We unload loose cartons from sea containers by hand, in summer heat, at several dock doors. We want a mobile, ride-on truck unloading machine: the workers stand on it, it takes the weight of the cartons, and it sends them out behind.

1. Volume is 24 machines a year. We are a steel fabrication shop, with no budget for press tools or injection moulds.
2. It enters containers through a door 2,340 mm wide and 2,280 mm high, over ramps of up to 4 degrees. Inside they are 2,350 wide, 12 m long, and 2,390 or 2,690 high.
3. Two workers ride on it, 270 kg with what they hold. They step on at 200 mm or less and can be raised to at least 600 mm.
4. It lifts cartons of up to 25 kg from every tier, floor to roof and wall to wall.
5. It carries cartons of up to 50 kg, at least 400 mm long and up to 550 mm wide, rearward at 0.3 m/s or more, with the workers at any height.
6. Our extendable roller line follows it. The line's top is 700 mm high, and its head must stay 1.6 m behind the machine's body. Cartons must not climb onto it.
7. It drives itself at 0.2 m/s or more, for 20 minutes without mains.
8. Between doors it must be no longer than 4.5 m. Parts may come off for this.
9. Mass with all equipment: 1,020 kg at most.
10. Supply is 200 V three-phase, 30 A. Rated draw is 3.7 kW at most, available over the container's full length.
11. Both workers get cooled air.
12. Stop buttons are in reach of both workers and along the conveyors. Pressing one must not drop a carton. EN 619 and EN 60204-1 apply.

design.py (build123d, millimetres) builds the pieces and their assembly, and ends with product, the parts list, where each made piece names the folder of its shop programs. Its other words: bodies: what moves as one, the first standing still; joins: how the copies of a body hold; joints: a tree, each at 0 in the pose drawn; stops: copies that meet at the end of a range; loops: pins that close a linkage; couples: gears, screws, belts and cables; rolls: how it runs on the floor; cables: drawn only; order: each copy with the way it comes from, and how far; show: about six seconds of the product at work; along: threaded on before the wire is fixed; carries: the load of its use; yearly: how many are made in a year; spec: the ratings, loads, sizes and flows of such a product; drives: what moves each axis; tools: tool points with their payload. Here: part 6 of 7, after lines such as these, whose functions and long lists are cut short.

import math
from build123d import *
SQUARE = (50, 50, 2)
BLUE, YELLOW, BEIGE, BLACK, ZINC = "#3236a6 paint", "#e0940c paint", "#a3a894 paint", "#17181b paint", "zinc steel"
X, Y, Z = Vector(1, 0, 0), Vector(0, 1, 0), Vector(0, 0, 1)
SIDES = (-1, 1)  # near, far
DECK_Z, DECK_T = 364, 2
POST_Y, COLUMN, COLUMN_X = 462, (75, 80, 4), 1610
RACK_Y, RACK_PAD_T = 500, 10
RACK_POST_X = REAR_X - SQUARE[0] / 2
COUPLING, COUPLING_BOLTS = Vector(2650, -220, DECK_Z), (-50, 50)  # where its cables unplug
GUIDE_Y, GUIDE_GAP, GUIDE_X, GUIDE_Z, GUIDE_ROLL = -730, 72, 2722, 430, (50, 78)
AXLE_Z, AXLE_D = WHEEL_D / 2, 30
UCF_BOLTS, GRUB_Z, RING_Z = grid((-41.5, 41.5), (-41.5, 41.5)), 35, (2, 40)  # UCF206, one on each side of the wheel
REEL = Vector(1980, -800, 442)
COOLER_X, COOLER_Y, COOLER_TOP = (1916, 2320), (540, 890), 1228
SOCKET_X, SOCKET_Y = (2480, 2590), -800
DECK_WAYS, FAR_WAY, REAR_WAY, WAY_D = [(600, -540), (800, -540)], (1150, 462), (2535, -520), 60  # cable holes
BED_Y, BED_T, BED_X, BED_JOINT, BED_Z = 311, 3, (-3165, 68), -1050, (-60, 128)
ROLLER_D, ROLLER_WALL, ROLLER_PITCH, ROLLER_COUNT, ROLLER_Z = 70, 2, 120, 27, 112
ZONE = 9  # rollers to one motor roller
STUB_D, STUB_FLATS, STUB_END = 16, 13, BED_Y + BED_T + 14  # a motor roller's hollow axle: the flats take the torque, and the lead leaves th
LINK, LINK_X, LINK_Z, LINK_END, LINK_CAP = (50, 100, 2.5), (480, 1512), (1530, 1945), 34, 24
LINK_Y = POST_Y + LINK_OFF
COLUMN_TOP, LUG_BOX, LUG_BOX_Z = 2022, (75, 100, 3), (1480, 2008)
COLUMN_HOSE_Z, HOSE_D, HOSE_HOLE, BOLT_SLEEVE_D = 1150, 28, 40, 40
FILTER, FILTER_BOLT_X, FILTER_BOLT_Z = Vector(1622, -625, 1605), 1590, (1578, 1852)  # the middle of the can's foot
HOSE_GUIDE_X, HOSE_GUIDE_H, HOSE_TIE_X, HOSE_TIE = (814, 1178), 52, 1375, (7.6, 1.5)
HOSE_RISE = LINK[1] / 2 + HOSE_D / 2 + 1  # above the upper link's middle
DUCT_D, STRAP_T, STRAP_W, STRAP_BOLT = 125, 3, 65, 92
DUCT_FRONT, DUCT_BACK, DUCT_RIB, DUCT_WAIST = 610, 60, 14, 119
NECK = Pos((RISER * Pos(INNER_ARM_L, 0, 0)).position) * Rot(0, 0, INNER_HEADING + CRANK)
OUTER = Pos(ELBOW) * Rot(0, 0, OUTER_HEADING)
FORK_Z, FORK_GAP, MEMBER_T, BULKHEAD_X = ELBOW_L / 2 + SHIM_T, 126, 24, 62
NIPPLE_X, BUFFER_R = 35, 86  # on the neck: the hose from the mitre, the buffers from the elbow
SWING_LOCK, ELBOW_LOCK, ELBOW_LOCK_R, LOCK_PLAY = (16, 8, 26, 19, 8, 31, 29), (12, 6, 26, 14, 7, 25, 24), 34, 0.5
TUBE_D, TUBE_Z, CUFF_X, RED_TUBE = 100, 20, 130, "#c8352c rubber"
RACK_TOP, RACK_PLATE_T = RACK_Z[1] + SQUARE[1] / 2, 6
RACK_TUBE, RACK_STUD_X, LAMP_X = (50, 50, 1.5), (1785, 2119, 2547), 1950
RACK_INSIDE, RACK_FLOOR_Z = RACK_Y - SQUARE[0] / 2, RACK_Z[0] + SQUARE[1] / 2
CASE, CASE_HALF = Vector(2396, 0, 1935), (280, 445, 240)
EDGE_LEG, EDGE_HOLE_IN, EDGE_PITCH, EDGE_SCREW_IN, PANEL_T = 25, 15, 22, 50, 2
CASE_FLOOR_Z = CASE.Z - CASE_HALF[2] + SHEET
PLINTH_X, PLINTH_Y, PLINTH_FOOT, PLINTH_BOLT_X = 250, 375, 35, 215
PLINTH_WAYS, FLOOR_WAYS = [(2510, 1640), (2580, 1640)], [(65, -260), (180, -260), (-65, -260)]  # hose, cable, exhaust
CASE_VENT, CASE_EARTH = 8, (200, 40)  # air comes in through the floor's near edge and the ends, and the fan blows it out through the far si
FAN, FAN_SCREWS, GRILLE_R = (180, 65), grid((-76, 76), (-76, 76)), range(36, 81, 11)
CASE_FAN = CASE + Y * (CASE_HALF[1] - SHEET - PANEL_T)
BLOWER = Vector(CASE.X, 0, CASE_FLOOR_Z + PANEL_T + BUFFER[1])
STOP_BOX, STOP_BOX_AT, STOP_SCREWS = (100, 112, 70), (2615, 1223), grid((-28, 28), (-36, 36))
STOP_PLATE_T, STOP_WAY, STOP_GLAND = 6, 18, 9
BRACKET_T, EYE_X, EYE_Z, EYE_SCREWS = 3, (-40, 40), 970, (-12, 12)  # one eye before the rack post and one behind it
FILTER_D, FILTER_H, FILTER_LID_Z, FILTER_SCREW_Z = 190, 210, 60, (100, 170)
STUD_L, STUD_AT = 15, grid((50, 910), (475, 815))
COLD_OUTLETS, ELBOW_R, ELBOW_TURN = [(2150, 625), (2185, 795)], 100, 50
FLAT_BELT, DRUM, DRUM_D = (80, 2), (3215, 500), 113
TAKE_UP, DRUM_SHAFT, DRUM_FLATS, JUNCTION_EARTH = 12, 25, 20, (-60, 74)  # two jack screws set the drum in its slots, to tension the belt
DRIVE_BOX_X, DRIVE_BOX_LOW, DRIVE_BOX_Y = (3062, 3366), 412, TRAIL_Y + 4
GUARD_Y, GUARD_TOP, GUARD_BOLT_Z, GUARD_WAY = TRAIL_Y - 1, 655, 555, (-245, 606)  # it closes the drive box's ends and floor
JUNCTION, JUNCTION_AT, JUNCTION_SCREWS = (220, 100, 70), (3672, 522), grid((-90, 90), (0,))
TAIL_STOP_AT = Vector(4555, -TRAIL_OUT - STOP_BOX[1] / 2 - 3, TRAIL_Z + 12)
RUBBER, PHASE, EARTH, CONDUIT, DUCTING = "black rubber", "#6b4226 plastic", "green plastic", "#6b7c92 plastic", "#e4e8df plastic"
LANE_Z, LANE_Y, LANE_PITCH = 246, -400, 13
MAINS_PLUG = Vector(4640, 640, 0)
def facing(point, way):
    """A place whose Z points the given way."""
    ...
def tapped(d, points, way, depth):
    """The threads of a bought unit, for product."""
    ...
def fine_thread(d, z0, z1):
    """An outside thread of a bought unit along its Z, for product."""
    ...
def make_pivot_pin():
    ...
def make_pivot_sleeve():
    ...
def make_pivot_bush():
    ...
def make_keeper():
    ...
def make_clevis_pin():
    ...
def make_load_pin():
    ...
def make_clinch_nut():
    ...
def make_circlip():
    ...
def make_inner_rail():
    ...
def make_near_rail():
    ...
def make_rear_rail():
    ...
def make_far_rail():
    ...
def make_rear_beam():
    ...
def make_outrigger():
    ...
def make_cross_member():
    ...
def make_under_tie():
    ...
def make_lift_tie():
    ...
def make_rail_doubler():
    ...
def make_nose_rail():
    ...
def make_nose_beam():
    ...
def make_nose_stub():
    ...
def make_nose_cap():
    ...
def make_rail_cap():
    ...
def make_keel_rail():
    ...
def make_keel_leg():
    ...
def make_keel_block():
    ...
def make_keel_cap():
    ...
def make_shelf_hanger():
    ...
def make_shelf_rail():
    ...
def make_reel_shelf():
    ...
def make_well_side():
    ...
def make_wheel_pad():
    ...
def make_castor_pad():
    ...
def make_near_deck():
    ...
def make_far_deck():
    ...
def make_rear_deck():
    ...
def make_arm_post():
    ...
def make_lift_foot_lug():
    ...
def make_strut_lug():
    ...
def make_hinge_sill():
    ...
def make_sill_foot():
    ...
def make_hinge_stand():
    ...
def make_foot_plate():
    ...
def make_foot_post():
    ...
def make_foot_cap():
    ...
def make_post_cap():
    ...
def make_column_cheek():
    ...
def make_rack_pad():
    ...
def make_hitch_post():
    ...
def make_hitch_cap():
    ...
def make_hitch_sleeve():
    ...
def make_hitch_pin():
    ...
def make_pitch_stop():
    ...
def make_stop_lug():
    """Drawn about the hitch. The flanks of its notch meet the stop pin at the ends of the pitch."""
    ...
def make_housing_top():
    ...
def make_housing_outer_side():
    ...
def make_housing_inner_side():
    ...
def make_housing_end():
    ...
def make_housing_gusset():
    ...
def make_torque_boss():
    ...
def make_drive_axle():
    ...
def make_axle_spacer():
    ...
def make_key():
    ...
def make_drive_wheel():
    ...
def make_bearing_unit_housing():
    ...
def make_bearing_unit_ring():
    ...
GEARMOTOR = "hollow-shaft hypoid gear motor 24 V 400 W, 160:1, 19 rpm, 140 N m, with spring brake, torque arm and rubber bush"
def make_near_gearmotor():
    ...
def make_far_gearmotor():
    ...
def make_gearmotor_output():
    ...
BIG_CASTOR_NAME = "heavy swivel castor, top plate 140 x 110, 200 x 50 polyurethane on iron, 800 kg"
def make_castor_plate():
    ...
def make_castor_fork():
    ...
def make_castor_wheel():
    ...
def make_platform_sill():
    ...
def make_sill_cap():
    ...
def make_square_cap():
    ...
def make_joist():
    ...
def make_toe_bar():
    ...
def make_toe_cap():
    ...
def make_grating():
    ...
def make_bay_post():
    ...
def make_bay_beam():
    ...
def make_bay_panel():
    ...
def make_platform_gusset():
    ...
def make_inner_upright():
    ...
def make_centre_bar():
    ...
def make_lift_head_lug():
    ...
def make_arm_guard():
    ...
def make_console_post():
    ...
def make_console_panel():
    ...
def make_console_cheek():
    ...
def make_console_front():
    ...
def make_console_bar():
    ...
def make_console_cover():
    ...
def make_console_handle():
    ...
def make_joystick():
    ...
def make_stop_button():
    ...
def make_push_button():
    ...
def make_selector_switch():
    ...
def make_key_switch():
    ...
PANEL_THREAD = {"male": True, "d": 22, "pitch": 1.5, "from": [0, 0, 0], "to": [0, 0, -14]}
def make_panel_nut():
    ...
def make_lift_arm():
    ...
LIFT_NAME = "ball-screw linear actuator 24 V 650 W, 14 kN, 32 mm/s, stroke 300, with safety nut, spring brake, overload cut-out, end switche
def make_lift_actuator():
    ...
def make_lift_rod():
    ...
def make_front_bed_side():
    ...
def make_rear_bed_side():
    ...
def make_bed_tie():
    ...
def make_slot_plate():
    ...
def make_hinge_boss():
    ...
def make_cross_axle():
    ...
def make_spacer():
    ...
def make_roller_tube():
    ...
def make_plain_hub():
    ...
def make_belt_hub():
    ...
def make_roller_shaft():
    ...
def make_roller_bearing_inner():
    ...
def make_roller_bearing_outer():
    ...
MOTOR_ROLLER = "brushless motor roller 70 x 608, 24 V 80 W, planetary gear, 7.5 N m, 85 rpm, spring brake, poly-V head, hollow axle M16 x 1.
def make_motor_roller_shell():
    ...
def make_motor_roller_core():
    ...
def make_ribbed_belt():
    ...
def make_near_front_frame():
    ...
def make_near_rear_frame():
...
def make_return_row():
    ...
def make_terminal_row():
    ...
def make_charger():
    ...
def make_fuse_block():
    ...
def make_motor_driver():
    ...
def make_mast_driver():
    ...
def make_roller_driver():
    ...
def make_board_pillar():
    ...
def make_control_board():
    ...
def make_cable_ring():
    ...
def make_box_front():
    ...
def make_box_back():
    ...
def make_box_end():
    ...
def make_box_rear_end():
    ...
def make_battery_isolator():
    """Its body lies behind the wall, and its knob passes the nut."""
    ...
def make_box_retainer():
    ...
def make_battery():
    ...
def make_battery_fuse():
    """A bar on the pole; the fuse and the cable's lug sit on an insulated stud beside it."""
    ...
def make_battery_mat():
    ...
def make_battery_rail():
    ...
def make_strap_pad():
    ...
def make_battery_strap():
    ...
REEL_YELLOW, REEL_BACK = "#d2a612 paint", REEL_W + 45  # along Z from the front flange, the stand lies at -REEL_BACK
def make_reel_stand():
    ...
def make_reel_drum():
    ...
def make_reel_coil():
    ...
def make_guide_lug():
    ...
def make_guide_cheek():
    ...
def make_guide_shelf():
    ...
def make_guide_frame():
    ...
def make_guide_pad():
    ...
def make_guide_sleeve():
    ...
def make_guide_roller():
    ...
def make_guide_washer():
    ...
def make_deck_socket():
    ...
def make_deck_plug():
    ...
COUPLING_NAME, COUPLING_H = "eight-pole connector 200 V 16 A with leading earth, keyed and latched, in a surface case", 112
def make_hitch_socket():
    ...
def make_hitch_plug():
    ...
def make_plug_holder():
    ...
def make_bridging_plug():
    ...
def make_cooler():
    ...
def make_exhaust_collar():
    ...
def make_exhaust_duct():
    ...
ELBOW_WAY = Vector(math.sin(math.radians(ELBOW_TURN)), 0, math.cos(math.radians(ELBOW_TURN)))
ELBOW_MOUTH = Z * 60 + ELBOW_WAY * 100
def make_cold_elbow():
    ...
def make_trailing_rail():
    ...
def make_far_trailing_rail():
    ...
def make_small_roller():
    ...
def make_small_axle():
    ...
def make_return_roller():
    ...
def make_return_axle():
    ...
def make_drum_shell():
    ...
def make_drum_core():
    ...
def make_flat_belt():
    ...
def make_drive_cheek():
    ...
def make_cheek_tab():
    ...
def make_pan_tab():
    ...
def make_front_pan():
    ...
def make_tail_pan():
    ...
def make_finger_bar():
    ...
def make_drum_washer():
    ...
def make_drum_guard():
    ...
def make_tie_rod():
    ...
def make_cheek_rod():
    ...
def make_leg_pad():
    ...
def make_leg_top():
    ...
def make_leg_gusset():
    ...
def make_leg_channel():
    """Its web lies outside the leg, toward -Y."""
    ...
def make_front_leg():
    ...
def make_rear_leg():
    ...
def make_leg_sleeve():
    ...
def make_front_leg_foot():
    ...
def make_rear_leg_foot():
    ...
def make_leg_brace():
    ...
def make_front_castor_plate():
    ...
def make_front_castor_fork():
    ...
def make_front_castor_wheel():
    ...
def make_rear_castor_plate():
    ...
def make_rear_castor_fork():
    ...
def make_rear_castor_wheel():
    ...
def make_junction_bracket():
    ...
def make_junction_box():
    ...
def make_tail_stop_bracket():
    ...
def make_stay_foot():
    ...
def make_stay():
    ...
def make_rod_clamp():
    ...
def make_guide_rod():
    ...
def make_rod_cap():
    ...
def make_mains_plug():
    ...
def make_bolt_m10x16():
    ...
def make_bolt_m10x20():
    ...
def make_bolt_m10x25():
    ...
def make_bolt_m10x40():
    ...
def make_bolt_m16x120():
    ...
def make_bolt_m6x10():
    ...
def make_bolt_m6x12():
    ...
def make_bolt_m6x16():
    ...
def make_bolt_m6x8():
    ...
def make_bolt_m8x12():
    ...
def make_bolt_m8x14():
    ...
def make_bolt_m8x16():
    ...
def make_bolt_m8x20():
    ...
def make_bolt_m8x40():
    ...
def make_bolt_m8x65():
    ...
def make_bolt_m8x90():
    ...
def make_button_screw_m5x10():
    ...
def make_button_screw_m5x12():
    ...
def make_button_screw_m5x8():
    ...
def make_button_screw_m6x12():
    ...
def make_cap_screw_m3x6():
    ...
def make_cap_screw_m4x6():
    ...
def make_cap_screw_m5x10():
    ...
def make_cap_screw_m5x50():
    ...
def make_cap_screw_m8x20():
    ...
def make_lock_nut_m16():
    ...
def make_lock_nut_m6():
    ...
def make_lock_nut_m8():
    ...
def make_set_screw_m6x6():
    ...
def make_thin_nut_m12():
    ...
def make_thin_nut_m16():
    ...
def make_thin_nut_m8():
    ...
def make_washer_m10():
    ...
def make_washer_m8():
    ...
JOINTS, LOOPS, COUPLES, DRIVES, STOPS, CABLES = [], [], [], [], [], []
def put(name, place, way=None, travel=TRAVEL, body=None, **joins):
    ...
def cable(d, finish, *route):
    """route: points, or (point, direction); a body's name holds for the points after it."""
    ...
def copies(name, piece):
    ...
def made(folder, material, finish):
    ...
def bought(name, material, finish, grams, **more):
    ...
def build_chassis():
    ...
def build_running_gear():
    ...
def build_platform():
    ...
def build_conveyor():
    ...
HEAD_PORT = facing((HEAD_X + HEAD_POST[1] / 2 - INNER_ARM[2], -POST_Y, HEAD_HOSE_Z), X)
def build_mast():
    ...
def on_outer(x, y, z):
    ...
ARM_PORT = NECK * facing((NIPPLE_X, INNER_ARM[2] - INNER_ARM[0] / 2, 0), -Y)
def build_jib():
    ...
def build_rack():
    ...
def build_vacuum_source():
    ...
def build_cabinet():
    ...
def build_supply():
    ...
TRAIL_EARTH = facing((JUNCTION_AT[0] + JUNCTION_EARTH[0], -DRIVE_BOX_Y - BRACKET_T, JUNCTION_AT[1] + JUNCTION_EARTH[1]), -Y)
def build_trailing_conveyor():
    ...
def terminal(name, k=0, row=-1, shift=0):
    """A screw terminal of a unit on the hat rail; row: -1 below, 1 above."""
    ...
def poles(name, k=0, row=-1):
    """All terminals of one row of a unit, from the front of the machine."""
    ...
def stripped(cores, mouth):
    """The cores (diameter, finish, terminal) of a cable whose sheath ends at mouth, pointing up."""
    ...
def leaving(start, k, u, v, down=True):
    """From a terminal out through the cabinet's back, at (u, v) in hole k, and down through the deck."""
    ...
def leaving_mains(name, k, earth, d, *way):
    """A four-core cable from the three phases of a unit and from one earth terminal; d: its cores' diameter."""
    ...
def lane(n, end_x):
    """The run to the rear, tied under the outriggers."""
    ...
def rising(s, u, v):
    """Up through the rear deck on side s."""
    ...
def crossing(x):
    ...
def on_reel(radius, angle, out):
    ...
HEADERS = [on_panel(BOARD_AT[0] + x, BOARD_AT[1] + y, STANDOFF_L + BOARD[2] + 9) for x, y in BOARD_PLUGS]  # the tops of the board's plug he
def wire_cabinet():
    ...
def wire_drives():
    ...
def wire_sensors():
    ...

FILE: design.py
def wire_rear():
    (stop_x, stop_z), gland, face = STOP_BOX_AT, RACK_Y + SQUARE[0] / 2 + STOP_PLATE_T - STOP_GLAND, RACK_Y + SQUARE[0] / 2 + 8
    cable(16, RUBBER, *leaving_mains("Main breaker", 0, 0, 6, 1, -12, -10), *lane(7, 1860), ((REEL.X, -480, 350), Z), ((REEL.X, REEL.Y + REEL_BACK + 50, REEL.Z), -Y))
    cable(16, RUBBER, ((REEL.X + 40, GUIDE_Y, REEL.Z + 160), (1, 0, -0.2)), ((GUIDE_X, GUIDE_Y, GUIDE_Z + 48), (1, 0, -0.1)), (3050, -600, 385), (3700, -100, 270), (4380, 400, 205), (4560, 560, 110), (MAINS_PLUG + Z * 40, X))
    cable(16, RUBBER, "reel drum", (REEL + Vector(-160, -27, 69), Z), *[on_reel(170, angle, 12) for angle in (125, 100, 75, 50, 20)], (on_reel(172, -12, -3), (0, 1, -1)))
    cable(12, RUBBER, *leaving_mains("Motor contactor", 0, 3, 4, 1, 5, -14), *lane(5.7, 2430), *rising(-1, 12, -10), (2630, -590, 435), (2790, -570, 450), ((2830, -545, 620), Z), (2762, -540, 1100), (2700, -542, 1520),
          ((2630, -RACK_Y, 1620), (-0.3, 1, 0)), ((PLINTH_WAYS[1][0], -PLINTH_Y, PLINTH_WAYS[1][1]), Y), ((CASE.X + FLOOR_WAYS[1][0], FLOOR_WAYS[1][1], CASE_FLOOR_Z), Z),
          (CASE.X + 170, -120, 1950), (BLOWER + Vector(50, -35, 305), -X))
    cable(10, RUBBER, *leaving_mains("Branch breaker", 2, 2, 3, 1, -16, 6), *lane(1.8, 2020), *crossing(2120), ((2420, -REAR_WAY[1], LANE_Z), X), *rising(1, -12, 8), ((COOLER_X[1], 640, 470), -X))
    for d, start, n, up, off in ((10, leaving_mains("Motor contactor", 1, 4, 3, 1, 5, 0), 4.7, (12, 10), 5), (6, leaving(terminal("Safety relay", 0, -1, 6), 1, 14, -17), 4.2, (4, 19), -5)):
        cable(d, RUBBER, *start, *lane(n, 2430), *rising(-1, *up), (2605 + off, -430 - off, 425), *[(COUPLING + Vector(off, y, 28), Y) for y in (-110, -38)])
        y, z = GUARD_WAY[0] - off, GUARD_WAY[1]
        cable(d, RUBBER, (COUPLING + Vector(0, -off, COUPLING_H), Z), "trailing", ((2820, y, 570), X), ((DRIVE_BOX_X[0] - 20, y, z), X), ((3800, y, z), X),
              ((3895 - off, -300, 560), -Y), ((JUNCTION_AT[0] + 128, off - 348, JUNCTION_AT[1]), -X))
    lug = (TRAIL_EARTH * Pos(0, 0, STUD_L + 2)).position
    cable(4, EARTH, "trailing", (lug, X), (lug + Vector(45, -10, -JUNCTION_EARTH[1] + JUNCTION[1] / 2), -Z))
    cable(4, EARTH, (BLOWER + Vector(50, -10, 305), X), ((CASE.X + CASE_EARTH[0], CASE_EARTH[1], CASE_FLOOR_Z + PANEL_T + STUD_L + 4), -Z))
    cable(10, RUBBER, (BLOWER + Vector(50, 8, 315), X), ((CASE.X + 200, 150, 2030), Y), ((CASE.X + 200, 330, 2000), Y), (CASE_FAN + Vector(FAN[0] / 2, -FAN[1] / 2, 60), -X))
    for d, finish in ((10, RUBBER), (18, "#55585c plastic")):  # the drum's cable and the conduit that it runs in
        cable(d, finish, "trailing", ((JUNCTION_AT[0] - 128, -347, JUNCTION_AT[1]), -X), (3460, -347, 420), ((3320, -320, 355), -X), ((DRUM[0], -297, 415), Z), ((DRUM[0], -297, DRUM[1] - 12), Z))
    sockets = leaving(terminal("Fuse holder", 3, 1), 1, -5, 9)[1:]
    stripped([(3, "red plastic", terminal("Fuse holder", 3, 1)), (3, "black plastic", poles("Return row", 0, 1)[5])], sockets[0][0])
    cable(8, RUBBER, *sockets, *lane(3.8, 2430), *rising(-1, -14, -10), ((SOCKET_X[0], SOCKET_Y + 112, DECK_Z + 28), -Y))
    cable(8, RUBBER, ((SOCKET_X[0] + 28, SOCKET_Y + 80, DECK_Z + 22), X), ((SOCKET_X[1] - 28, SOCKET_Y + 80, DECK_Z + 22), X))

    def to_post(s, n):
        return [*lane(n, 2000), *crossing(2130 + 8 * n), ((2420, -REAR_WAY[1] - 5 * n, LANE_Z), X)] if s > 0 else lane(n, 2430)

    for s in SIDES:
        cable(7, RUBBER, *leaving(terminal("Safety relay", 0, -1, 6), 1, 6 - 3 * s, 12 - 3 * s), *to_post(s, 2.8), *rising(s, -8, -12), *[((2675, s * RACK_Y, z), Z) for z in (620, stop_z - 40)],
              ((stop_x + 28, s * (gland - 28), stop_z), -X), ((stop_x, s * gland, stop_z), Y * s))
    cable(5, RUBBER, *leaving(terminal("Lamp relay"), 1, -12, 16), *to_post(-1, 2.3), *rising(-1, -2, 2), *[((RACK_POST_X, -face, z), Z) for z in (640, 1860)], ((2660, -face, RACK_TOP + 14), -X),
          ((2560, -RACK_Y, RACK_TOP + 4), -X), ((LAMP_X + 17, -RACK_Y, RACK_TOP + 20), -X))
    cable(12, RUBBER, *leaving(terminal("Lamp relay"), 1, -5, -1), *to_post(1, 1), *rising(1, 10, 0), *[((x, face + 4, z), Z) for x, z in ((2430, 620), (2450, 1500), (2450, 1850))], ((2390, face + 4, RACK_TOP + 22), -X),
          ((2260, RACK_Y, RACK_TOP + 9), -X), ((LAMP_X + 17, RACK_Y, RACK_TOP + 20), -X))
    eyes = [Vector(RACK_POST_X + x, 17 + BRACKET_T - RACK_INSIDE, EYE_Z - 22) for x in EYE_X]
    cable(5, RUBBER, *leaving(HEADERS[2], 1, 14, 15), *to_post(-1, 3.3), *rising(-1, -6, 14), (2650, -455, 520), (eyes[0] - Z * 190, Z), (eyes[0], Z))
    cable(4, RUBBER, (eyes[0] + X * 6, -Z), ((eyes[0] + eyes[1]) / 2 - Z * 60, X), (eyes[1], Z))
    cable(6, RUBBER, "trailing", ((JUNCTION_AT[0] + 80, -347, JUNCTION_AT[1] + JUNCTION[1] / 2), Z), ((3850, -370, 605), X), ((4380, -385, 600), X), (TAIL_STOP_AT + Vector(-50, 0, -55), X), (TAIL_STOP_AT - Z * STOP_GLAND, Z))


def on_nipple(port):
    """A hose's end, pushed on a nipple."""
    return [((port * Pos(0, 0, z)).position, -port.z_axis.direction) for z in (10, 40)]


def lay_hoses():
    x, z = CASE.X + FLOOR_WAYS[2][0], PLINTH_WAYS[0][1]
    cable(OUTLET_D, RUBBER, (BLOWER + BLOWER_OUTLET, -Y), ((x, FLOOR_WAYS[2][1], CASE_FLOOR_Z), -Z), ((x, -160, z - 20), Y), ((x, PLINTH_Y - 40, z), Y), ((x, PLINTH_Y + 30, z), Y))
    inside, column = -RACK_INSIDE + HOSE_D / 2, (COLUMN_X, -POST_Y)
    cable(HOSE_D, CONDUIT, (BLOWER + BLOWER_INLET, -Y), ((CASE.X + FLOOR_WAYS[0][0], FLOOR_WAYS[0][1], CASE_FLOOR_Z), -Z), ((PLINTH_WAYS[0][0], -PLINTH_Y, PLINTH_WAYS[0][1]), -Y), ((2400, inside, 1625), -X),
          ((2275, inside, 1750), Z), ((2175, inside, 1852), -X), ((1880, inside, 1850), -X), ((1785, -458, 1950), (-0.3, 0, 1)), ((1680, -POST_Y, 2078), -X), ((*column, COLUMN_TOP), -Z), ((*column, COLUMN_HOSE_Z + 90), -Z),
          ((COLUMN_X, FILTER_FACE + 2, COLUMN_HOSE_Z), (0, -1, -0.2)), ((FILTER.X + 35, FILTER.Y - 10, COLUMN_HOSE_Z + 100), Z), (FILTER - Z * 45, Z))
    top = LINK_Z[1] + HOSE_RISE
    cable(HOSE_D, CONDUIT, (FILTER + Z * (FILTER_H + 65), Z), ((1525, -562, top + 12), -X), "near upper link", ((HOSE_TIE_X, -LINK_Y, top), -X), ((760, -LINK_Y, top), -X), "head",
          *on_nipple(HEAD_PORT)[::-1])
    cable(HOSE_D, CONDUIT, "inner arm", *[(p, -way) for p, way in on_nipple(ARM_PORT)], ((NECK * Pos(NIPPLE_X + 110, -185, 5)).position, NECK.x_axis.direction),
          "outer arm", (on_outer(25, -205, 15), OUTER.x_axis.direction), (on_outer(CUFF_X, 1 - FORK_GAP / 2, TUBE_Z), OUTER.y_axis.direction))

    backs = {s: ((strap_place(s) * Pos(DUCT_BACK, DUCT_D / 2, 0)).position, strap_place(s).x_axis.direction) for s in SIDES}
    mouths = [(Vector(x, y, COOLER_TOP) + ELBOW_MOUTH, -ELBOW_WAY) for x, y in COLD_OUTLETS]
    joiner, cuff = [((850, -635, 1637), (1, 0, -0.4)), ((930, -640, 1606), (1, 0, -0.36))], ((1890, -560, 1665), (0.3, 1, 0.2))
    cable(DUCT_D, DUCTING, "head", backs[-1], "near lower link", *joiner, (1188, -660, 1538), "chassis", ((1475, -700, 1497), (1, -0.1, 0)), (1720, -715, 1535), cuff,
          ((1950, 0, 1720), Y), ((1985, 460, 1780), (0.25, 1, 0)), ((2150, 625, 1790), X), ((2380, 630, 1760), (1, 0, -0.5)), ((2440, 625, 1570), (-0.3, 0, -1)), mouths[0])
    cable(DUCT_D + 6, DUCTING, "near lower link", *joiner)
    for body, (middle, way), length in (*[("near lower link", bead, 12) for bead in joiner], ("chassis", cuff, 30)):
        cable(DUCT_D + 15, DUCTING, body, *[(Vector(middle) + Vector(way).normalized() * (s * length / 2), way) for s in SIDES])
    cable(DUCT_D, DUCTING, "head", backs[1], "far lower link", ((1000, 630, 1675), X), "chassis", ((1550, 630, 1665), X), ((1980, 615, 1645), X), (2200, 720, 1660), ((2400, 795, 1740), X), ((2495, 795, 1580), (-0.3, 0, -1)), mouths[1])


def build_wiring():
    put("Mains plug", facing(MAINS_PLUG + Z * 40, X), Z)
    wire_cabinet()
    wire_drives()
    wire_sensors()
    wire_rear()
    lay_hoses()


build_chassis()
build_running_gear()
build_platform()
build_conveyor()
build_mast()
build_jib()
build_rack()
build_vacuum_source()
build_cabinet()
build_supply()
build_trailing_conveyor()
build_wiring()

if __name__ == "__main__":
    assembly = Compound(children=[
        *copies("Pivot pin", make_pivot_pin()),  # Pivot pin
        *copies("Pivot sleeve", make_pivot_sleeve()),  # Pivot sleeve
        *copies("Pivot bush", make_pivot_bush()),  # Pivot bush
        *copies("Keeper", make_keeper()),  # Keeper
        *copies("Clevis pin", make_clevis_pin()),  # Clevis pin
        *copies("Load pin", make_load_pin()),  # Load pin
        *copies("Clinch nut", make_clinch_nut()),  # Clinch nut
        *copies("Circlip", make_circlip()),  # Circlip
        *copies("Inner rail", make_inner_rail()),  # Inner rail
        *copies("Near rail", make_near_rail()),  # Near rail
        *copies("Rear rail", make_rear_rail()),  # Rear rail
        *copies("Far rail", make_far_rail()),  # Far rail
        *copies("Rear beam", make_rear_beam()),  # Rear beam
        *copies("Outrigger", make_outrigger()),  # Outrigger
        *copies("Cross member", make_cross_member()),  # Cross member
        *copies("Under tie", make_under_tie()),  # Under tie
        *copies("Lift tie", make_lift_tie()),  # Lift tie
        *copies("Rail doubler", make_rail_doubler()),  # Rail doubler
        *copies("Nose rail", make_nose_rail()),  # Nose rail
        *copies("Nose beam", make_nose_beam()),  # Nose beam
        *copies("Nose stub", make_nose_stub()),  # Nose stub
        *copies("Nose cap", make_nose_cap()),  # Nose cap
        *copies("Rail cap", make_rail_cap()),  # Rail cap
        *copies("Keel rail", make_keel_rail()),  # Keel rail
        *copies("Keel leg", make_keel_leg()),  # Keel leg
        *copies("Keel block", make_keel_block()),  # Keel block
        *copies("Keel cap", make_keel_cap()),  # Keel cap
        *copies("Shelf hanger", make_shelf_hanger()),  # Shelf hanger
        *copies("Shelf rail", make_shelf_rail()),  # Shelf rail
        *copies("Reel shelf", make_reel_shelf()),  # Reel shelf
        *copies("Well side", make_well_side()),  # Well side
        *copies("Wheel pad", make_wheel_pad()),  # Wheel pad
        *copies("Castor pad", make_castor_pad()),  # Castor pad
        *copies("Near deck", make_near_deck()),  # Near deck
        *copies("Far deck", make_far_deck()),  # Far deck
        *copies("Rear deck", make_rear_deck()),  # Rear deck
        *copies("Arm post", make_arm_post()),  # Arm post
        *copies("Lift foot lug", make_lift_foot_lug()),  # Lift foot lug
        *copies("Strut lug", make_strut_lug()),  # Strut lug
        *copies("Hinge sill", make_hinge_sill()),  # Hinge sill
        *copies("Sill foot", make_sill_foot()),  # Sill foot
        *copies("Hinge stand", make_hinge_stand()),  # Hinge stand
        *copies("Foot plate", make_foot_plate()),  # Foot plate
        *copies("Foot post", make_foot_post()),  # Foot post
        *copies("Foot cap", make_foot_cap()),  # Foot cap
        *copies("Post cap", make_post_cap()),  # Post cap
        *copies("Column cheek", make_column_cheek()),  # Column cheek
        *copies("Rack pad", make_rack_pad()),  # Rack pad
        *copies("Hitch post", make_hitch_post()),  # Hitch post
        *copies("Hitch cap", make_hitch_cap()),  # Hitch cap
        *copies("Hitch sleeve", make_hitch_sleeve()),  # Hitch sleeve
        *copies("Hitch pin", make_hitch_pin()),  # Hitch pin
        *copies("Pitch stop", make_pitch_stop()),  # Pitch stop
        *copies("Stop lug", make_stop_lug()),  # Stop lug
        *copies("Housing top", make_housing_top()),  # Housing top
        *copies("Housing outer side", make_housing_outer_side()),  # Housing outer side
        *copies("Housing inner side", make_housing_inner_side()),  # Housing inner side
        *copies("Housing end", make_housing_end()),  # Housing end
        *copies("Housing gusset", make_housing_gusset()),  # Housing gusset
        *copies("Torque boss", make_torque_boss()),  # Torque boss
        *copies("Drive axle", make_drive_axle()),  # Drive axle
        *copies("Axle spacer", make_axle_spacer()),  # Axle spacer
        *copies("Key", make_key()),  # Key
        *copies("Drive wheel", make_drive_wheel()),  # Drive wheel
        *copies("Bearing unit housing", make_bearing_unit_housing()),  # Bearing unit housing
        *copies("Bearing unit ring", make_bearing_unit_ring()),  # Bearing unit ring
        *copies("Near gearmotor", make_near_gearmotor()),  # Near gearmotor
        *copies("Far gearmotor", make_far_gearmotor()),  # Far gearmotor
        *copies("Gearmotor output", make_gearmotor_output()),  # Gearmotor output
        *copies("Castor plate", make_castor_plate()),  # Castor plate
        *copies("Castor fork", make_castor_fork()),  # Castor fork
        *copies("Castor wheel", make_castor_wheel()),  # Castor wheel
        *copies("Platform sill", make_platform_sill()),  # Platform sill
        *copies("Sill cap", make_sill_cap()),  # Sill cap
        *copies("Square cap", make_square_cap()),  # Square cap
        *copies("Joist", make_joist()),  # Joist
        *copies("Toe bar", make_toe_bar()),  # Toe bar
        *copies("Toe cap", make_toe_cap()),  # Toe cap
        *copies("Grating", make_grating()),  # Grating
        *copies("Bay post", make_bay_post()),  # Bay post
        *copies("Bay beam", make_bay_beam()),  # Bay beam
        *copies("Bay panel", make_bay_panel()),  # Bay panel
        *copies("Platform gusset", make_platform_gusset()),  # Platform gusset
        *copies("Inner upright", make_inner_upright()),  # Inner upright
        *copies("Centre bar", make_centre_bar()),  # Centre bar
        *copies("Lift head lug", make_lift_head_lug()),  # Lift head lug
        *copies("Arm guard", make_arm_guard()),  # Arm guard
        *copies("Console post", make_console_post()),  # Console post
        *copies("Console panel", make_console_panel()),  # Console panel
        *copies("Console cheek", make_console_cheek()),  # Console cheek
        *copies("Console front", make_console_front()),  # Console front
        *copies("Console bar", make_console_bar()),  # Console bar
        *copies("Console cover", make_console_cover()),  # Console cover

        *copies("Console handle", make_console_handle()),  # Console handle
        *copies("Joystick", make_joystick()),  # Joystick
        *copies("Stop button", make_stop_button()),  # Stop button
        *copies("Push button", make_push_button()),  # Push button
        *copies("Selector switch", make_selector_switch()),  # Selector switch
        *copies("Key switch", make_key_switch()),  # Key switch
        *copies("Panel nut", make_panel_nut()),  # Panel nut
        *copies("Lift arm", make_lift_arm()),  # Lift arm
        *copies("Lift actuator", make_lift_actuator()),  # Lift actuator
        *copies("Lift rod", make_lift_rod()),  # Lift rod
        *copies("Front bed side", make_front_bed_side()),  # Front bed side
        *copies("Rear bed side", make_rear_bed_side()),  # Rear bed side
        *copies("Bed tie", make_bed_tie()),  # Bed tie
        *copies("Slot plate", make_slot_plate()),  # Slot plate
        *copies("Hinge boss", make_hinge_boss()),  # Hinge boss
        *copies("Cross axle", make_cross_axle()),  # Cross axle
        *copies("Spacer", make_spacer()),  # Spacer
        *copies("Roller tube", make_roller_tube()),  # Roller tube
        *copies("Plain hub", make_plain_hub()),  # Plain hub
        *copies("Belt hub", make_belt_hub()),  # Belt hub
        *copies("Roller shaft", make_roller_shaft()),  # Roller shaft
        *copies("Roller bearing inner", make_roller_bearing_inner()),  # Roller bearing inner
        *copies("Roller bearing outer", make_roller_bearing_outer()),  # Roller bearing outer
        *copies("Motor roller shell", make_motor_roller_shell()),  # Motor roller shell
        *copies("Motor roller core", make_motor_roller_core()),  # Motor roller core
        *copies("Ribbed belt", make_ribbed_belt()),  # Ribbed belt
        *copies("Near front frame", make_near_front_frame()),  # Near front frame
        *copies("Near rear frame", make_near_rear_frame()),  # Near rear frame
        *copies("Far front frame", make_far_front_frame()),  # Far front frame
        *copies("Far rear frame", make_far_rear_frame()),  # Far rear frame
        *copies("Near column", make_near_column()),  # Near column
        *copies("Far column", make_far_column()),  # Far column
        *copies("Column sleeve", make_column_sleeve()),  # Column sleeve
        *copies("Column shim", make_column_shim()),  # Column shim
        *copies("Wall boss", make_wall_boss()),  # Wall boss
        *copies("Near column cap", make_near_column_cap()),  # Near column cap
        *copies("Far column cap", make_far_column_cap()),  # Far column cap
        *copies("Hose ring", make_hose_ring()),  # Hose ring
        *copies("Column lug", make_column_lug()),  # Column lug
        *copies("Near head post", make_near_head_post()),  # Near head post
        *copies("Far head post", make_far_head_post()),  # Far head post
        *copies("Head cap", make_head_cap()),  # Head cap
        *copies("Post baffle", make_post_baffle()),  # Post baffle
        *copies("Head beam", make_head_beam()),  # Head beam
        *copies("Swivel pad", make_swivel_pad()),  # Swivel pad
        *copies("Upper link", make_upper_link()),  # Upper link
        *copies("Lower link", make_lower_link()),  # Lower link
        *copies("Link end", make_link_end()),  # Link end
        *copies("Hose guide", make_hose_guide()),  # Hose guide
        *copies("Cable tie", make_cable_tie()),  # Cable tie
        *copies("Strut", make_strut()),  # Strut
        *copies("Strut boss", make_strut_boss()),  # Strut boss
        *copies("Strut guide", make_strut_guide()),  # Strut guide
        *copies("Strut pin", make_strut_pin()),  # Strut pin
        *copies("Mast actuator", make_mast_actuator()),  # Mast actuator
        *copies("Mast rod", make_mast_rod()),  # Mast rod
        *copies("Duct strap", make_duct_strap()),  # Duct strap
        *copies("Duct nozzle", make_duct_nozzle()),  # Duct nozzle
        *copies("Spindle flange", make_spindle_flange()),  # Spindle flange
        *copies("Swing dog", make_swing_dog()),  # Swing dog
        *copies("Dog ring", make_dog_ring()),  # Dog ring
        *copies("Swing lock", make_swing_lock()),  # Swing lock
        *copies("Swing lock pin", make_swing_lock_pin()),  # Swing lock pin
        *copies("Elbow lock", make_elbow_lock()),  # Elbow lock
        *copies("Elbow lock pin", make_elbow_lock_pin()),  # Elbow lock pin
        *copies("Park sensor", make_park_sensor()),  # Park sensor
        *copies("Spindle ring", make_spindle_ring()),  # Spindle ring
        *copies("Spindle", make_spindle()),  # Spindle
        *copies("Spindle washer", make_spindle_washer()),  # Spindle washer
        *copies("Swivel hub", make_swivel_hub()),  # Swivel hub
        *copies("Elbow hub", make_elbow_hub()),  # Elbow hub
        *copies("Inner arm", make_inner_arm()),  # Inner arm
        *copies("Arm neck", make_arm_neck()),  # Arm neck
        *copies("Hose nipple", make_hose_nipple()),  # Hose nipple
        *copies("Hose clip", make_hose_clip()),  # Hose clip
        *copies("Elbow buffer", make_elbow_buffer()),  # Elbow buffer
        *copies("Swivel bearing inner", make_swivel_bearing_inner()),  # Swivel bearing inner
        *copies("Swivel bearing outer", make_swivel_bearing_outer()),  # Swivel bearing outer
        *copies("Lip seal", make_lip_seal()),  # Lip seal
        *copies("Elbow bearing inner", make_elbow_bearing_inner()),  # Elbow bearing inner
        *copies("Elbow bearing outer", make_elbow_bearing_outer()),  # Elbow bearing outer
        *copies("Lower bowl", make_lower_bowl()),  # Lower bowl
        *copies("Upper bowl", make_upper_bowl()),  # Upper bowl
        *copies("Side member", make_side_member()),  # Side member
        *copies("Fork plate", make_fork_plate()),  # Fork plate
        *copies("Lower fork plate", make_lower_fork_plate()),  # Lower fork plate
        *copies("Bulkhead", make_bulkhead()),  # Bulkhead
        *copies("Elbow pin", make_elbow_pin()),  # Elbow pin
        *copies("Elbow spacer", make_elbow_spacer()),  # Elbow spacer
        *copies("Elbow bush", make_elbow_bush()),  # Elbow bush
        *copies("Elbow shim", make_elbow_shim()),  # Elbow shim
        *copies("Pulley axle", make_pulley_axle()),  # Pulley axle
        *copies("Tube pulley", make_tube_pulley()),  # Tube pulley
        *copies("Guard hoop", make_guard_hoop()),  # Guard hoop
        *copies("Hoop pin", make_hoop_pin()),  # Hoop pin
        *copies("Hoop bumper", make_hoop_bumper()),  # Hoop bumper
        *copies("Tube cuff", make_tube_cuff()),  # Tube cuff
        *copies("Control head", make_control_head()),  # Control head
        *copies("Cup yoke", make_cup_yoke()),  # Cup yoke
        *copies("Valve lever", make_valve_lever()),  # Valve lever
        *copies("Suction cup", make_suction_cup()),  # Suction cup
        *copies("Rack post", make_rack_post()),  # Rack post
        *copies("Rack post cap", make_rack_post_cap()),  # Rack post cap
        *copies("Rack foot", make_rack_foot()),  # Rack foot
        *copies("Rack rail", make_rack_rail()),  # Rack rail
        *copies("Rack stud", make_rack_stud()),  # Rack stud
        *copies("Rack bar", make_rack_bar()),  # Rack bar
        *copies("Rack end plate", make_rack_end_plate()),  # Rack end plate
        *copies("Rack floor", make_rack_floor()),  # Rack floor
        *copies("Lamp pad", make_lamp_pad()),  # Lamp pad
        *copies("Work lamp", make_work_lamp()),  # Work lamp
        *copies("Stop bracket", make_stop_bracket()),  # Stop bracket
        *copies("Bay stop post", make_bay_stop_post()),  # Bay stop post
        *copies("Bay stop plate", make_bay_stop_plate()),  # Bay stop plate
        *copies("Stop box", make_stop_box()),  # Stop box
        *copies("Stop head", make_stop_head()),  # Stop head
        *copies("Sensor tab", make_sensor_tab()),  # Sensor tab
        *copies("Full sensor", make_full_sensor()),  # Full sensor
        *copies("Roof sensor", make_full_sensor()),  # Roof sensor
        *copies("Reflector", make_reflector()),  # Reflector
        *copies("Short case edge", make_short_case_edge()),  # Short case edge
        *copies("Low case edge", make_low_case_edge()),  # Low case edge
        *copies("Long case edge", make_long_case_edge()),  # Long case edge
        *copies("Upright case edge", make_upright_case_edge()),  # Upright case edge
        *copies("Case corner", make_case_corner()),  # Case corner
        *copies("Case side", make_case_side()),  # Case side
        *copies("Vented case side", make_vented_case_side()),  # Vented case side
        *copies("Case fan", make_case_fan()),  # Case fan
        *copies("Fan rotor", make_fan_rotor()),  # Fan rotor
        *copies("Case end", make_case_end()),  # Case end
        *copies("Case lid", make_case_lid()),  # Case lid
        *copies("Case floor", make_case_floor()),  # Case floor
        *copies("Near plinth side", make_near_plinth_side()),  # Near plinth side
        *copies("Far plinth side", make_far_plinth_side()),  # Far plinth side
        *copies("Plinth end", make_plinth_end()),  # Plinth end
        *copies("Blower mount", make_blower_mount()),  # Blower mount
        *copies("Blower", make_blower()),  # Blower
        *copies("Filter bracket", make_filter_bracket()),  # Filter bracket
        *copies("Filter can", make_filter_can()),  # Filter can
        *copies("Filter lid", make_filter_lid()),  # Filter lid
        *copies("Filter element", make_filter_element()),  # Filter element
        *copies("Cabinet shell", make_cabinet_shell()),  # Cabinet shell
        *copies("Cabinet front side", make_cabinet_front_side()),  # Cabinet front side
        *copies("Cabinet rear side", make_cabinet_rear_side()),  # Cabinet rear side
        *copies("Mullion", make_mullion()),  # Mullion
        *copies("Mullion tab", make_mullion_tab()),  # Mullion tab
        *copies("Left door", make_left_door()),  # Left door
        *copies("Right door", make_right_door()),  # Right door
        *copies("Door lip", make_door_lip()),  # Door lip
        *copies("Door hinge", make_door_hinge()),  # Door hinge
        *copies("Hinge leaf", make_hinge_leaf()),  # Hinge leaf
        *copies("Door handle", make_door_handle()),  # Door handle
        *copies("Handle spindle", make_handle_spindle()),  # Handle spindle
        *copies("Latch tongue", make_latch_tongue()),  # Latch tongue
        *copies("Buzzer", make_buzzer()),  # Buzzer
        *copies("Name plate", make_name_plate()),  # Name plate
        *copies("Top cover", make_top_cover()),  # Top cover
        *copies("Plate stud", make_plate_stud()),  # Plate stud
        *copies("Earth boss", make_earth_boss()),  # Earth boss
        *copies("Case stud", make_plate_stud()),  # Case stud
        *copies("Mounting plate", make_mounting_plate()),  # Mounting plate
        *copies("Hat rail", make_hat_rail()),  # Hat rail
        *copies("Main breaker", make_main_breaker()),  # Main breaker
        *copies("Branch breaker", make_branch_breaker()),  # Branch breaker
        *copies("Motor contactor", make_motor_contactor()),  # Motor contactor
        *copies("Mains relay", make_mains_relay()),  # Mains relay
        *copies("Safety relay", make_safety_relay()),  # Safety relay
        *copies("Lamp relay", make_lamp_relay()),  # Lamp relay
        *copies("Drive contactor", make_drive_contactor()),  # Drive contactor
        *copies("Fuse holder", make_fuse_holder()),  # Fuse holder
        *copies("Earth row", make_earth_row()),  # Earth row
        *copies("Return row", make_return_row()),  # Return row
        *copies("Terminal row", make_terminal_row()),  # Terminal row
        *copies("Charger", make_charger()),  # Charger
        *copies("Fuse block", make_fuse_block()),  # Fuse block
        *copies("Motor driver", make_motor_driver()),  # Motor driver
        *copies("Mast driver", make_mast_driver()),  # Mast driver
        *copies("Roller driver", make_roller_driver()),  # Roller driver
        *copies("Board pillar", make_board_pillar()),  # Board pillar
        *copies("Control board", make_control_board()),  # Control board
        *copies("Cable ring", make_cable_ring()),  # Cable ring
        *copies("Box front", make_box_front()),  # Box front
        *copies("Box back", make_box_back()),  # Box back
        *copies("Box end", make_box_end()),  # Box end
        *copies("Box rear end", make_box_rear_end()),  # Box rear end
        *copies("Battery isolator", make_battery_isolator()),  # Battery isolator
        *copies("Box retainer", make_box_retainer()),  # Box retainer
        *copies("Battery", make_battery()),  # Battery
        *copies("Battery fuse", make_battery_fuse()),  # Battery fuse
        *copies("Battery mat", make_battery_mat()),  # Battery mat
        *copies("Battery rail", make_battery_rail()),  # Battery rail
        *copies("Strap pad", make_strap_pad()),  # Strap pad
        *copies("Battery strap", make_battery_strap()),  # Battery strap
        *copies("Reel stand", make_reel_stand()),  # Reel stand
        *copies("Reel drum", make_reel_drum()),  # Reel drum
        *copies("Reel coil", make_reel_coil()),  # Reel coil
        *copies("Guide lug", make_guide_lug()),  # Guide lug
        *copies("Guide cheek", make_guide_cheek()),  # Guide cheek
        *copies("Guide shelf", make_guide_shelf()),  # Guide shelf
        *copies("Guide frame", make_guide_frame()),  # Guide frame
        *copies("Guide pad", make_guide_pad()),  # Guide pad
        *copies("Guide sleeve", make_guide_sleeve()),  # Guide sleeve
        *copies("Guide roller", make_guide_roller()),  # Guide roller
        *copies("Guide washer", make_guide_washer()),  # Guide washer
        *copies("Deck socket", make_deck_socket()),  # Deck socket
        *copies("Deck plug", make_deck_plug()),  # Deck plug
        *copies("Hitch socket", make_hitch_socket()),  # Hitch socket
        *copies("Hitch plug", make_hitch_plug()),  # Hitch plug
        *copies("Plug holder", make_plug_holder()),  # Plug holder
        *copies("Bridging plug", make_bridging_plug()),  # Bridging plug
        *copies("Cooler", make_cooler()),  # Cooler
        *copies("Exhaust collar", make_exhaust_collar()),  # Exhaust collar
        *copies("Exhaust duct", make_exhaust_duct()),  # Exhaust duct
        *copies("Cold elbow", make_cold_elbow()),  # Cold elbow
        *copies("Trailing rail", make_trailing_rail()),  # Trailing rail
        *copies("Far trailing rail", make_far_trailing_rail()),  # Far trailing rail
        *copies("Small roller", make_small_roller()),  # Small roller
        *copies("Small axle", make_small_axle()),  # Small axle
        *copies("Return roller", make_return_roller()),  # Return roller
        *copies("Return axle", make_return_axle()),  # Return axle
        *copies("Drum shell", make_drum_shell()),  # Drum shell
        *copies("Drum core", make_drum_core()),  # Drum core
        *copies("Flat belt", make_flat_belt()),  # Flat belt
        *copies("Drive cheek", make_drive_cheek()),  # Drive cheek
        *copies("Cheek tab", make_cheek_tab()),  # Cheek tab
        *copies("Drum washer", make_drum_washer()),  # Drum washer
        *copies("Drum guard", make_drum_guard()),  # Drum guard
        *copies("Pan tab", make_pan_tab()),  # Pan tab
        *copies("Front pan", make_front_pan()),  # Front pan
        *copies("Tail pan", make_tail_pan()),  # Tail pan
        *copies("Finger bar", make_finger_bar()),  # Finger bar
        *copies("Tie rod", make_tie_rod()),  # Tie rod
        *copies("Cheek rod", make_cheek_rod()),  # Cheek rod
        *copies("Leg pad", make_leg_pad()),  # Leg pad
        *copies("Leg top", make_leg_top()),  # Leg top
        *copies("Leg gusset", make_leg_gusset()),  # Leg gusset
        *copies("Leg channel", make_leg_channel()),  # Leg channel
        *copies("Front leg", make_front_leg()),  # Front leg
        *copies("Rear leg", make_rear_leg()),  # Rear leg
        *copies("Leg sleeve", make_leg_sleeve()),  # Leg sleeve
        *copies("Front leg foot", make_front_leg_foot()),  # Front leg foot
        *copies("Rear leg foot", make_rear_leg_foot()),  # Rear leg foot
        *copies("Leg brace", make_leg_brace()),  # Leg brace
        *copies("Front castor plate", make_front_castor_plate()),  # Front castor plate
        *copies("Front castor fork", make_front_castor_fork()),  # Front castor fork
        *copies("Front castor wheel", make_front_castor_wheel()),  # Front castor wheel
        *copies("Rear castor plate", make_rear_castor_plate()),  # Rear castor plate
        *copies("Rear castor fork", make_rear_castor_fork()),  # Rear castor fork
        *copies("Rear castor wheel", make_rear_castor_wheel()),  # Rear castor wheel
        *copies("Junction bracket", make_junction_bracket()),  # Junction bracket
        *copies("Junction box", make_junction_box()),  # Junction box
        *copies("Tail stop bracket", make_tail_stop_bracket()),  # Tail stop bracket
        *copies("Stay foot", make_stay_foot()),  # Stay foot
        *copies("Stay", make_stay()),  # Stay
        *copies("Rod clamp", make_rod_clamp()),  # Rod clamp
        *copies("Guide rod", make_guide_rod()),  # Guide rod
        *copies("Rod cap", make_rod_cap()),  # Rod cap
        *copies("Mains plug", make_mains_plug()),  # Mains plug
        *copies("Bolt M10x16", make_bolt_m10x16()),  # Bolt M10x16
        *copies("Bolt M10x20", make_bolt_m10x20()),  # Bolt M10x20
        *copies("Bolt M10x25", make_bolt_m10x25()),  # Bolt M10x25
        *copies("Bolt M10x40", make_bolt_m10x40()),  # Bolt M10x40
        *copies("Bolt M16x120", make_bolt_m16x120()),  # Bolt M16x120
        *copies("Bolt M6x10", make_bolt_m6x10()),  # Bolt M6x10
        *copies("Bolt M6x12", make_bolt_m6x12()),  # Bolt M6x12
        *copies("Bolt M6x16", make_bolt_m6x16()),  # Bolt M6x16
        *copies("Bolt M6x8", make_bolt_m6x8()),  # Bolt M6x8
        *copies("Bolt M8x12", make_bolt_m8x12()),  # Bolt M8x12
        *copies("Bolt M8x14", make_bolt_m8x14()),  # Bolt M8x14
        *copies("Bolt M8x16", make_bolt_m8x16()),  # Bolt M8x16
        *copies("Bolt M8x20", make_bolt_m8x20()),  # Bolt M8x20
        *copies("Bolt M8x40", make_bolt_m8x40()),  # Bolt M8x40
        *copies("Bolt M8x65", make_bolt_m8x65()),  # Bolt M8x65
        *copies("Bolt M8x90", make_bolt_m8x90()),  # Bolt M8x90
        *copies("Button screw M5x10", make_button_screw_m5x10()),  # Button screw M5x10
        *copies("Button screw M5x12", make_button_screw_m5x12()),  # Button screw M5x12
        *copies("Button screw M5x8", make_button_screw_m5x8()),  # Button screw M5x8
        *copies("Button screw M6x12", make_button_screw_m6x12()),  # Button screw M6x12
        *copies("Cap screw M3x6", make_cap_screw_m3x6()),  # Cap screw M3x6
        *copies("Cap screw M4x6", make_cap_screw_m4x6()),  # Cap screw M4x6
        *copies("Cap screw M5x10", make_cap_screw_m5x10()),  # Cap screw M5x10
        *copies("Cap screw M5x50", make_cap_screw_m5x50()),  # Cap screw M5x50
        *copies("Cap screw M8x20", make_cap_screw_m8x20()),  # Cap screw M8x20
        *copies("Lock nut M16", make_lock_nut_m16()),  # Lock nut M16
        *copies("Lock nut M6", make_lock_nut_m6()),  # Lock nut M6
        *copies("Lock nut M8", make_lock_nut_m8()),  # Lock nut M8
        *copies("Thin nut M12", make_thin_nut_m12()),  # Thin nut M12
        *copies("Thin nut M16", make_thin_nut_m16()),  # Thin nut M16
        *copies("Thin nut M8", make_thin_nut_m8()),  # Thin nut M8
        *copies("Washer M10", make_washer_m10()),  # Washer M10
        *copies("Washer M8", make_washer_m8()),  # Washer M8
        *copies("Set screw M6x6", make_set_screw_m6x6()),  # Set screw M6x6
    ])

S235, S355, DC01, C45 = "mild steel S235", "structural steel S355", "steel DC01", "steel C45"
STROKE = {j["name"]: j["range"] for j in JOINTS if "range" in j}
ROLLING = {f"roller {k + 1}": 510 for k in range(ZONE // 2, ROLLER_COUNT, ZONE)}

product = {
    "name": "Ride-on container unloader with vacuum lifter",
    "yearly": 24,
    "pieces": {
        "Pivot pin": made("pivot_pin", S355, BLUE),
        "Pivot sleeve": made("pivot_sleeve", S355, BLUE),
        "Pivot bush": bought("oil-soaked bronze flange bush ISO 2795, 30/38 x 30", "sintered bronze", "bronze", 98),
        "Keeper": made("keeper", S235, ZINC),
        "Clevis pin": made("clevis_pin", C45, ZINC),
        "Load pin": bought("load pin 16 x 55 with flag, 20 kN, two bridges, amplifier 5 V, output 0.5 to 4.5 V", "stainless steel 17-4PH", "stainless steel", 190),
        "Clinch nut": {"bought": "CLINCH M5"},
        "Circlip": bought("external circlip for shaft 16, DIN 471", "spring steel", "blackened steel", 0.8, flexible=True),
        "Inner rail": made("inner_rail", S355, BLUE),
        "Near rail": made("near_rail", S235, BLUE),
        "Rear rail": made("rear_rail", S235, BLUE),
        "Far rail": made("far_rail", S235, BLUE),
        "Rear beam": made("rear_beam", S235, BLUE),
        "Outrigger": made("outrigger", S235, BLUE),
        "Cross member": made("cross_member", S355, BLUE),
        "Under tie": made("under_tie", S235, BLUE),
        "Lift tie": made("lift_tie", S355, BLUE),
        "Rail doubler": made("rail_doubler", S355, BLUE),
        "Nose rail": made("nose_rail", S235, BLUE),
        "Nose beam": made("nose_beam", S235, BLUE),
        "Nose stub": made("nose_stub", S235, BLUE),
        "Nose cap": made("nose_cap", S235, BLUE),
        "Rail cap": made("rail_cap", S235, BLUE),
        "Keel rail": made("keel_rail", S235, BLUE),
        "Keel leg": made("keel_leg", S235, BLUE),
        "Keel block": made("keel_block", S235, BLUE),
        "Keel cap": made("keel_cap", S235, BLUE),
        "Shelf hanger": made("shelf_hanger", S235, BLUE),
        "Shelf rail": made("shelf_rail", S235, BLUE),
        "Reel shelf": made("reel_shelf", S235, BLUE),
        "Well side": made("well_side", S235, BLUE),
        "Wheel pad": made("wheel_pad", S235, BLUE),
        "Castor pad": made("castor_pad", S235, BLUE),
        "Near deck": made("near_deck", S235, BLUE),
        "Far deck": made("far_deck", S235, BLUE),
        "Rear deck": made("rear_deck", S235, BLUE),
        "Arm post": made("arm_post", S355, BLUE),
        "Lift foot lug": made("lift_foot_lug", S235, BLUE),
        "Strut lug": made("strut_lug", S235, BLUE),
        "Hinge sill": made("hinge_sill", S235, BLUE),
        "Sill foot": made("sill_foot", S235, BLUE),
        "Hinge stand": made("hinge_stand", S235, BLUE),
        "Foot plate": made("foot_plate", S235, BLUE),
        "Foot post": made("foot_post", S235, BLUE),
        "Foot cap": made("foot_cap", S235, BLUE),
        "Post cap": made("post_cap", S235, BLUE),
        "Column cheek": made("column_cheek", S235, BLUE),
        "Rack pad": made("rack_pad", S235, BLUE),
        "Hitch post": made("hitch_post", S235, BLUE),
        "Hitch cap": made("hitch_cap", S235, BLUE),
        "Hitch sleeve": made("hitch_sleeve", S355, BLUE),
        "Hitch pin": made("hitch_pin", C45, ZINC),
        "Pitch stop": made("pitch_stop", S235, BLUE),
        "Stop lug": made("stop_lug", S235, BLUE),
        "Housing top": made("housing_top", S235, BLUE),
        "Housing outer side": made("housing_outer_side", S235, BLUE),
        "Housing inner side": made("housing_inner_side", S235, BLUE),
        "Housing end": made("housing_end", S235, BLUE),
        "Housing gusset": made("housing_gusset", S235, BLUE),
        "Torque boss": made("torque_boss", S235, BLUE),
        "Drive axle": made("drive_axle", C45, "blackened steel"),
        "Axle spacer": made("axle_spacer", S355, ZINC),
        "Key": bought("shaft key 8 x 7 x 50, round ends, DIN 6885", "steel C45", "bright steel", 21),
        "Drive wheel": bought("drive wheel 250 x 80, grooved polyurethane on iron, keyed bore 30, 700 kg", "polyurethane", "#dcdcd2 plastic", 7500),
        "Bearing unit housing": bought("square flange ball bearing UCF206 with grub screws, black", "cast iron", BLACK, 960),
        "Bearing unit ring": bought("square flange ball bearing UCF206 with grub screws, black", "bearing steel 100Cr6", "blackened steel", 140, threads=tapped(6, [(AXLE_D / 2, 0, GRUB_Z)], X, 4.8)),
        "Near gearmotor": bought(GEARMOTOR, "aluminium", "#8a8d88 paint", 12500),
        "Far gearmotor": bought(GEARMOTOR, "aluminium", "#8a8d88 paint", 12500),
        "Gearmotor output": bought(GEARMOTOR, "steel", "bright steel", 900),
        "Castor plate": bought(BIG_CASTOR_NAME, ZINC, ZINC, 1000),
        "Castor fork": bought(BIG_CASTOR_NAME, ZINC, ZINC, 1300),
        "Castor wheel": bought(BIG_CASTOR_NAME, "polyurethane", "#25305e plastic", 3200),
        "Platform sill": made("platform_sill", S355, BLUE),
        "Sill cap": made("sill_cap", S235, BLUE),
        "Square cap": made("square_cap", S235, BLUE),
        "Joist": made("joist", S355, BLUE),
        "Toe bar": made("toe_bar", S235, BLUE),
        "Toe cap": made("toe_cap", S235, BLUE),
        "Grating": made("grating", S235, BLUE),
        "Bay post": made("bay_post", S235, BLUE),
        "Bay beam": made("bay_beam", S235, BLUE),
        "Bay panel": made("bay_panel", S235, BLUE),
        "Platform gusset": made("platform_gusset", S235, BLUE),
        "Inner upright": made("inner_upright", S235, BLUE),
        "Centre bar": made("centre_bar", S355, BLUE),
        "Lift head lug": made("lift_head_lug", S235, BLUE),
        "Arm guard": made("arm_guard", S235, BLUE),
        "Console post": made("console_post", S235, BLUE),
        "Console panel": made("console_panel", S235, BLUE),
        "Console cheek": made("console_cheek", S235, BLUE),
        "Console front": made("console_front", S235, BLUE),
        "Console bar": made("console_bar", S235, BLUE),
        "Console cover": made("console_cover", S235, BLUE),
        "Console handle": made("console_handle", S235, BLUE),
        "Joystick": bought("22 mm joystick controller, two axes, hold to run, 24 V", "plastic", "black plastic", 70, threads=[PANEL_THREAD]),
        "Stop button": bought("22 mm emergency stop button, 40 head, 2 NC, 24 V", "plastic", "red plastic", 45, threads=[PANEL_THREAD]),
        "Push button": bought("22 mm flush push button, hold to run, 24 V", "plastic", "black plastic", 30, threads=[PANEL_THREAD]),
        "Selector switch": bought("22 mm selector switch, off, run and start, springs back from start to run, 24 V", "plastic", "black plastic", 35, threads=[PANEL_THREAD]),
        "Key switch": bought("22 mm key switch, off and on, key comes out when off, 24 V 6 A", "plastic", "black plastic", 60, threads=[PANEL_THREAD]),
        "Panel nut": bought("ring nut M22 x 1.5 for panel controls", "plastic", "black plastic", 3, threads=[{**PANEL_THREAD, "male": False, "to": [0, 0, 7]}]),
        "Lift arm": made("lift_arm", S235, BLUE),
        "Lift actuator": bought(LIFT_NAME, "aluminium", "black paint", 12000),
        "Lift rod": bought(LIFT_NAME, "steel", "chrome", 2800),
        "Front bed side": made("front_bed_side", S235, BLUE),
        "Rear bed side": made("rear_bed_side", S235, BLUE),
        "Bed tie": made("bed_tie", S235, BLUE),
        "Slot plate": made("slot_plate", S235, BLUE),
        "Hinge boss": made("hinge_boss", S235, BLUE),
        "Cross axle": made("cross_axle", C45, "bright steel"),
        "Spacer": made("spacer", S235, BLUE),
        "Roller tube": made("roller_tube", "aluminium 6063-T6", "aluminium"),
        "Plain hub": made("plain_hub", "acetal (POM)", "grey plastic"),
        "Belt hub": bought("poly-V roller head 43, nine PJ grooves, ribbed plug for tube 70 x 2, seat for 6001", "PA6", "grey plastic", 115),
        "Roller shaft": made("roller_shaft", "aluminium 6061-T6", "aluminium"),
        "Roller bearing inner": {"bought": "BEARING 6001"},
        "Roller bearing outer": {"bought": "BEARING 6001"},
        "Motor roller shell": bought(MOTOR_ROLLER, ZINC, ZINC, 2300),
        "Motor roller core": bought(MOTOR_ROLLER, "steel", "bright steel", 2000, threads=[*fine_thread(STUB_D, BED_Y, STUB_END), *fine_thread(STUB_D, -BED_Y, -STUB_END)]),
        "Ribbed belt": bought("elastic poly-V conveyor belt 4 PJ 376", "rubber EPDM", "black rubber", 12),
        "Near front frame": made("near_front_frame", S235, YELLOW),
        "Near rear frame": made("near_rear_frame", S235, YELLOW),
        "Far front frame": made("far_front_frame", S235, YELLOW),
        "Far rear frame": made("far_rear_frame", S235, YELLOW),
        "Near column": made("near_column", S235, BLUE),
        "Far column": made("far_column", S235, BLUE),
        "Column sleeve": made("column_sleeve", S355, BLUE),
        "Column shim": bought("pack of steel shim rings 17 x 30 x 2, leaves of 0.2 and 0.5, made up to the gap", "steel", "bright steel", 7.5),
        "Wall boss": made("wall_boss", S235, BLUE),
        "Near column cap": made("near_column_cap", S235, BLUE),
        "Far column cap": made("far_column_cap", S235, BLUE),
        "Hose ring": bought("open rubber ring for a hole of 40 in a wall of 3 to 4, bore 32", "rubber EPDM", "black rubber", 8),
        "Column lug": made("column_lug", S235, BLUE),
        "Near head post": made("near_head_post", S235, BLUE),
        "Far head post": made("far_head_post", S235, BLUE),
        "Head cap": made("head_cap", S235, BLUE),
        "Post baffle": made("post_baffle", S235, BLUE),
        "Head beam": made("head_beam", S235, BLUE),
        "Swivel pad": made("swivel_pad", S235, BLUE),
        "Upper link": made("upper_link", S235, BLUE),
        "Lower link": made("lower_link", S235, BLUE),
        "Link end": made("link_end", "PA12", BLUE),
        "Hose guide": made("hose_guide", S235, BLUE),
        "Cable tie": bought("cable tie 7.6 x 370", "PA6", "black plastic", 5, flexible=True),
        "Strut": made("strut", S235, BLUE),
        "Strut boss": made("strut_boss", S235, BLUE),
        "Strut guide": made("strut_guide", "PA12", "black plastic"),
        "Strut pin": bought("grooved pin 16 x 75, taper grooves at one end, ends touched up with paint", "steel", BLUE, 117),
        "Mast actuator": bought(MAST_NAME, "aluminium", "aluminium", 4100),
        "Mast rod": bought(MAST_NAME, "steel", "chrome", 1300),
        "Duct strap": made("duct_strap", S235, BLUE),
        "Duct nozzle": bought("corrugated cooling duct 125 with end cuff, polypropylene", "PP", "#e4e8df plastic", 480),
        "Spindle flange": made("spindle_flange", S355, BLACK),
        "Swing dog": made("swing_dog", S235, BLACK),
        "Dog ring": bought("rubber buffer ring 50 x 30 x 20, 70 Shore A", "rubber NBR", "black rubber", 31),
        "Swing lock": bought(SWING_LOCK_NAME, ZINC, ZINC, 35, threads=fine_thread(SWING_LOCK[0], -1, -SWING_LOCK[2])),
        "Swing lock pin": bought(SWING_LOCK_NAME, "steel", "black plastic", 35),
        "Elbow lock": bought(ELBOW_LOCK_NAME, ZINC, ZINC, 16, threads=fine_thread(ELBOW_LOCK[0], -1, -ELBOW_LOCK[2])),
        "Elbow lock pin": bought(ELBOW_LOCK_NAME, "steel", "black plastic", 16),
        "Park sensor": bought("fail-safe inductive sensor 40 x 40 x 66, range 20, 24 V, PNP", "plastic", "black plastic", 180),
        "Spindle ring": {"bought": "ORING 35x5"},
        "Spindle": made("spindle", S355, BLACK),
        "Spindle washer": made("spindle_washer", S235, ZINC),
        "Swivel hub": made("swivel_hub", S355, BLACK),
        "Elbow hub": made("elbow_hub", S355, BLACK),
        "Inner arm": made("inner_arm", S235, BLACK),
        "Arm neck": made("arm_neck", S235, BLACK),
        "Hose nipple": made("hose_nipple", S235, BLACK),
        "Hose clip": bought("worm-drive hose clip 20 to 32, band 9, DIN 3017", "stainless steel", "stainless steel", 18),

        "Elbow buffer": bought("self-adhesive rubber pad 46 x 40 x 4", "rubber NBR", "black rubber", 9),
        "Swivel bearing inner": bought("deep groove ball bearing 6010-2RS, 50 x 80 x 16", "bearing steel", "bright steel", 85),
        "Swivel bearing outer": bought("deep groove ball bearing 6010-2RS, 50 x 80 x 16", "bearing steel", "bright steel", 175),
        "Lip seal": bought("radial lip seal 50 x 72 x 8, NBR", "rubber NBR", "black rubber", 16),
        "Elbow bearing inner": {"bought": "BEARING 6205"},
        "Elbow bearing outer": {"bought": "BEARING 6205"},
        "Lower bowl": made("lower_bowl", "PA12", "#25262b paint"),
        "Upper bowl": made("upper_bowl", "PA12", "#25262b paint"),
        "Side member": made("side_member", "aluminium A356", "#2b2d33 paint"),
        "Fork plate": made("fork_plate", "aluminium 6061-T6", "#2b2d33 paint"),
        "Lower fork plate": made("lower_fork_plate", "aluminium 6061-T6", "#2b2d33 paint"),
        "Bulkhead": made("bulkhead", "aluminium 6061-T6", "#2b2d33 paint"),
        "Elbow pin": made("elbow_pin", C45, ZINC),
        "Elbow spacer": made("elbow_spacer", S355, ZINC),
        "Elbow bush": made("elbow_bush", "stainless steel 304", "stainless steel"),
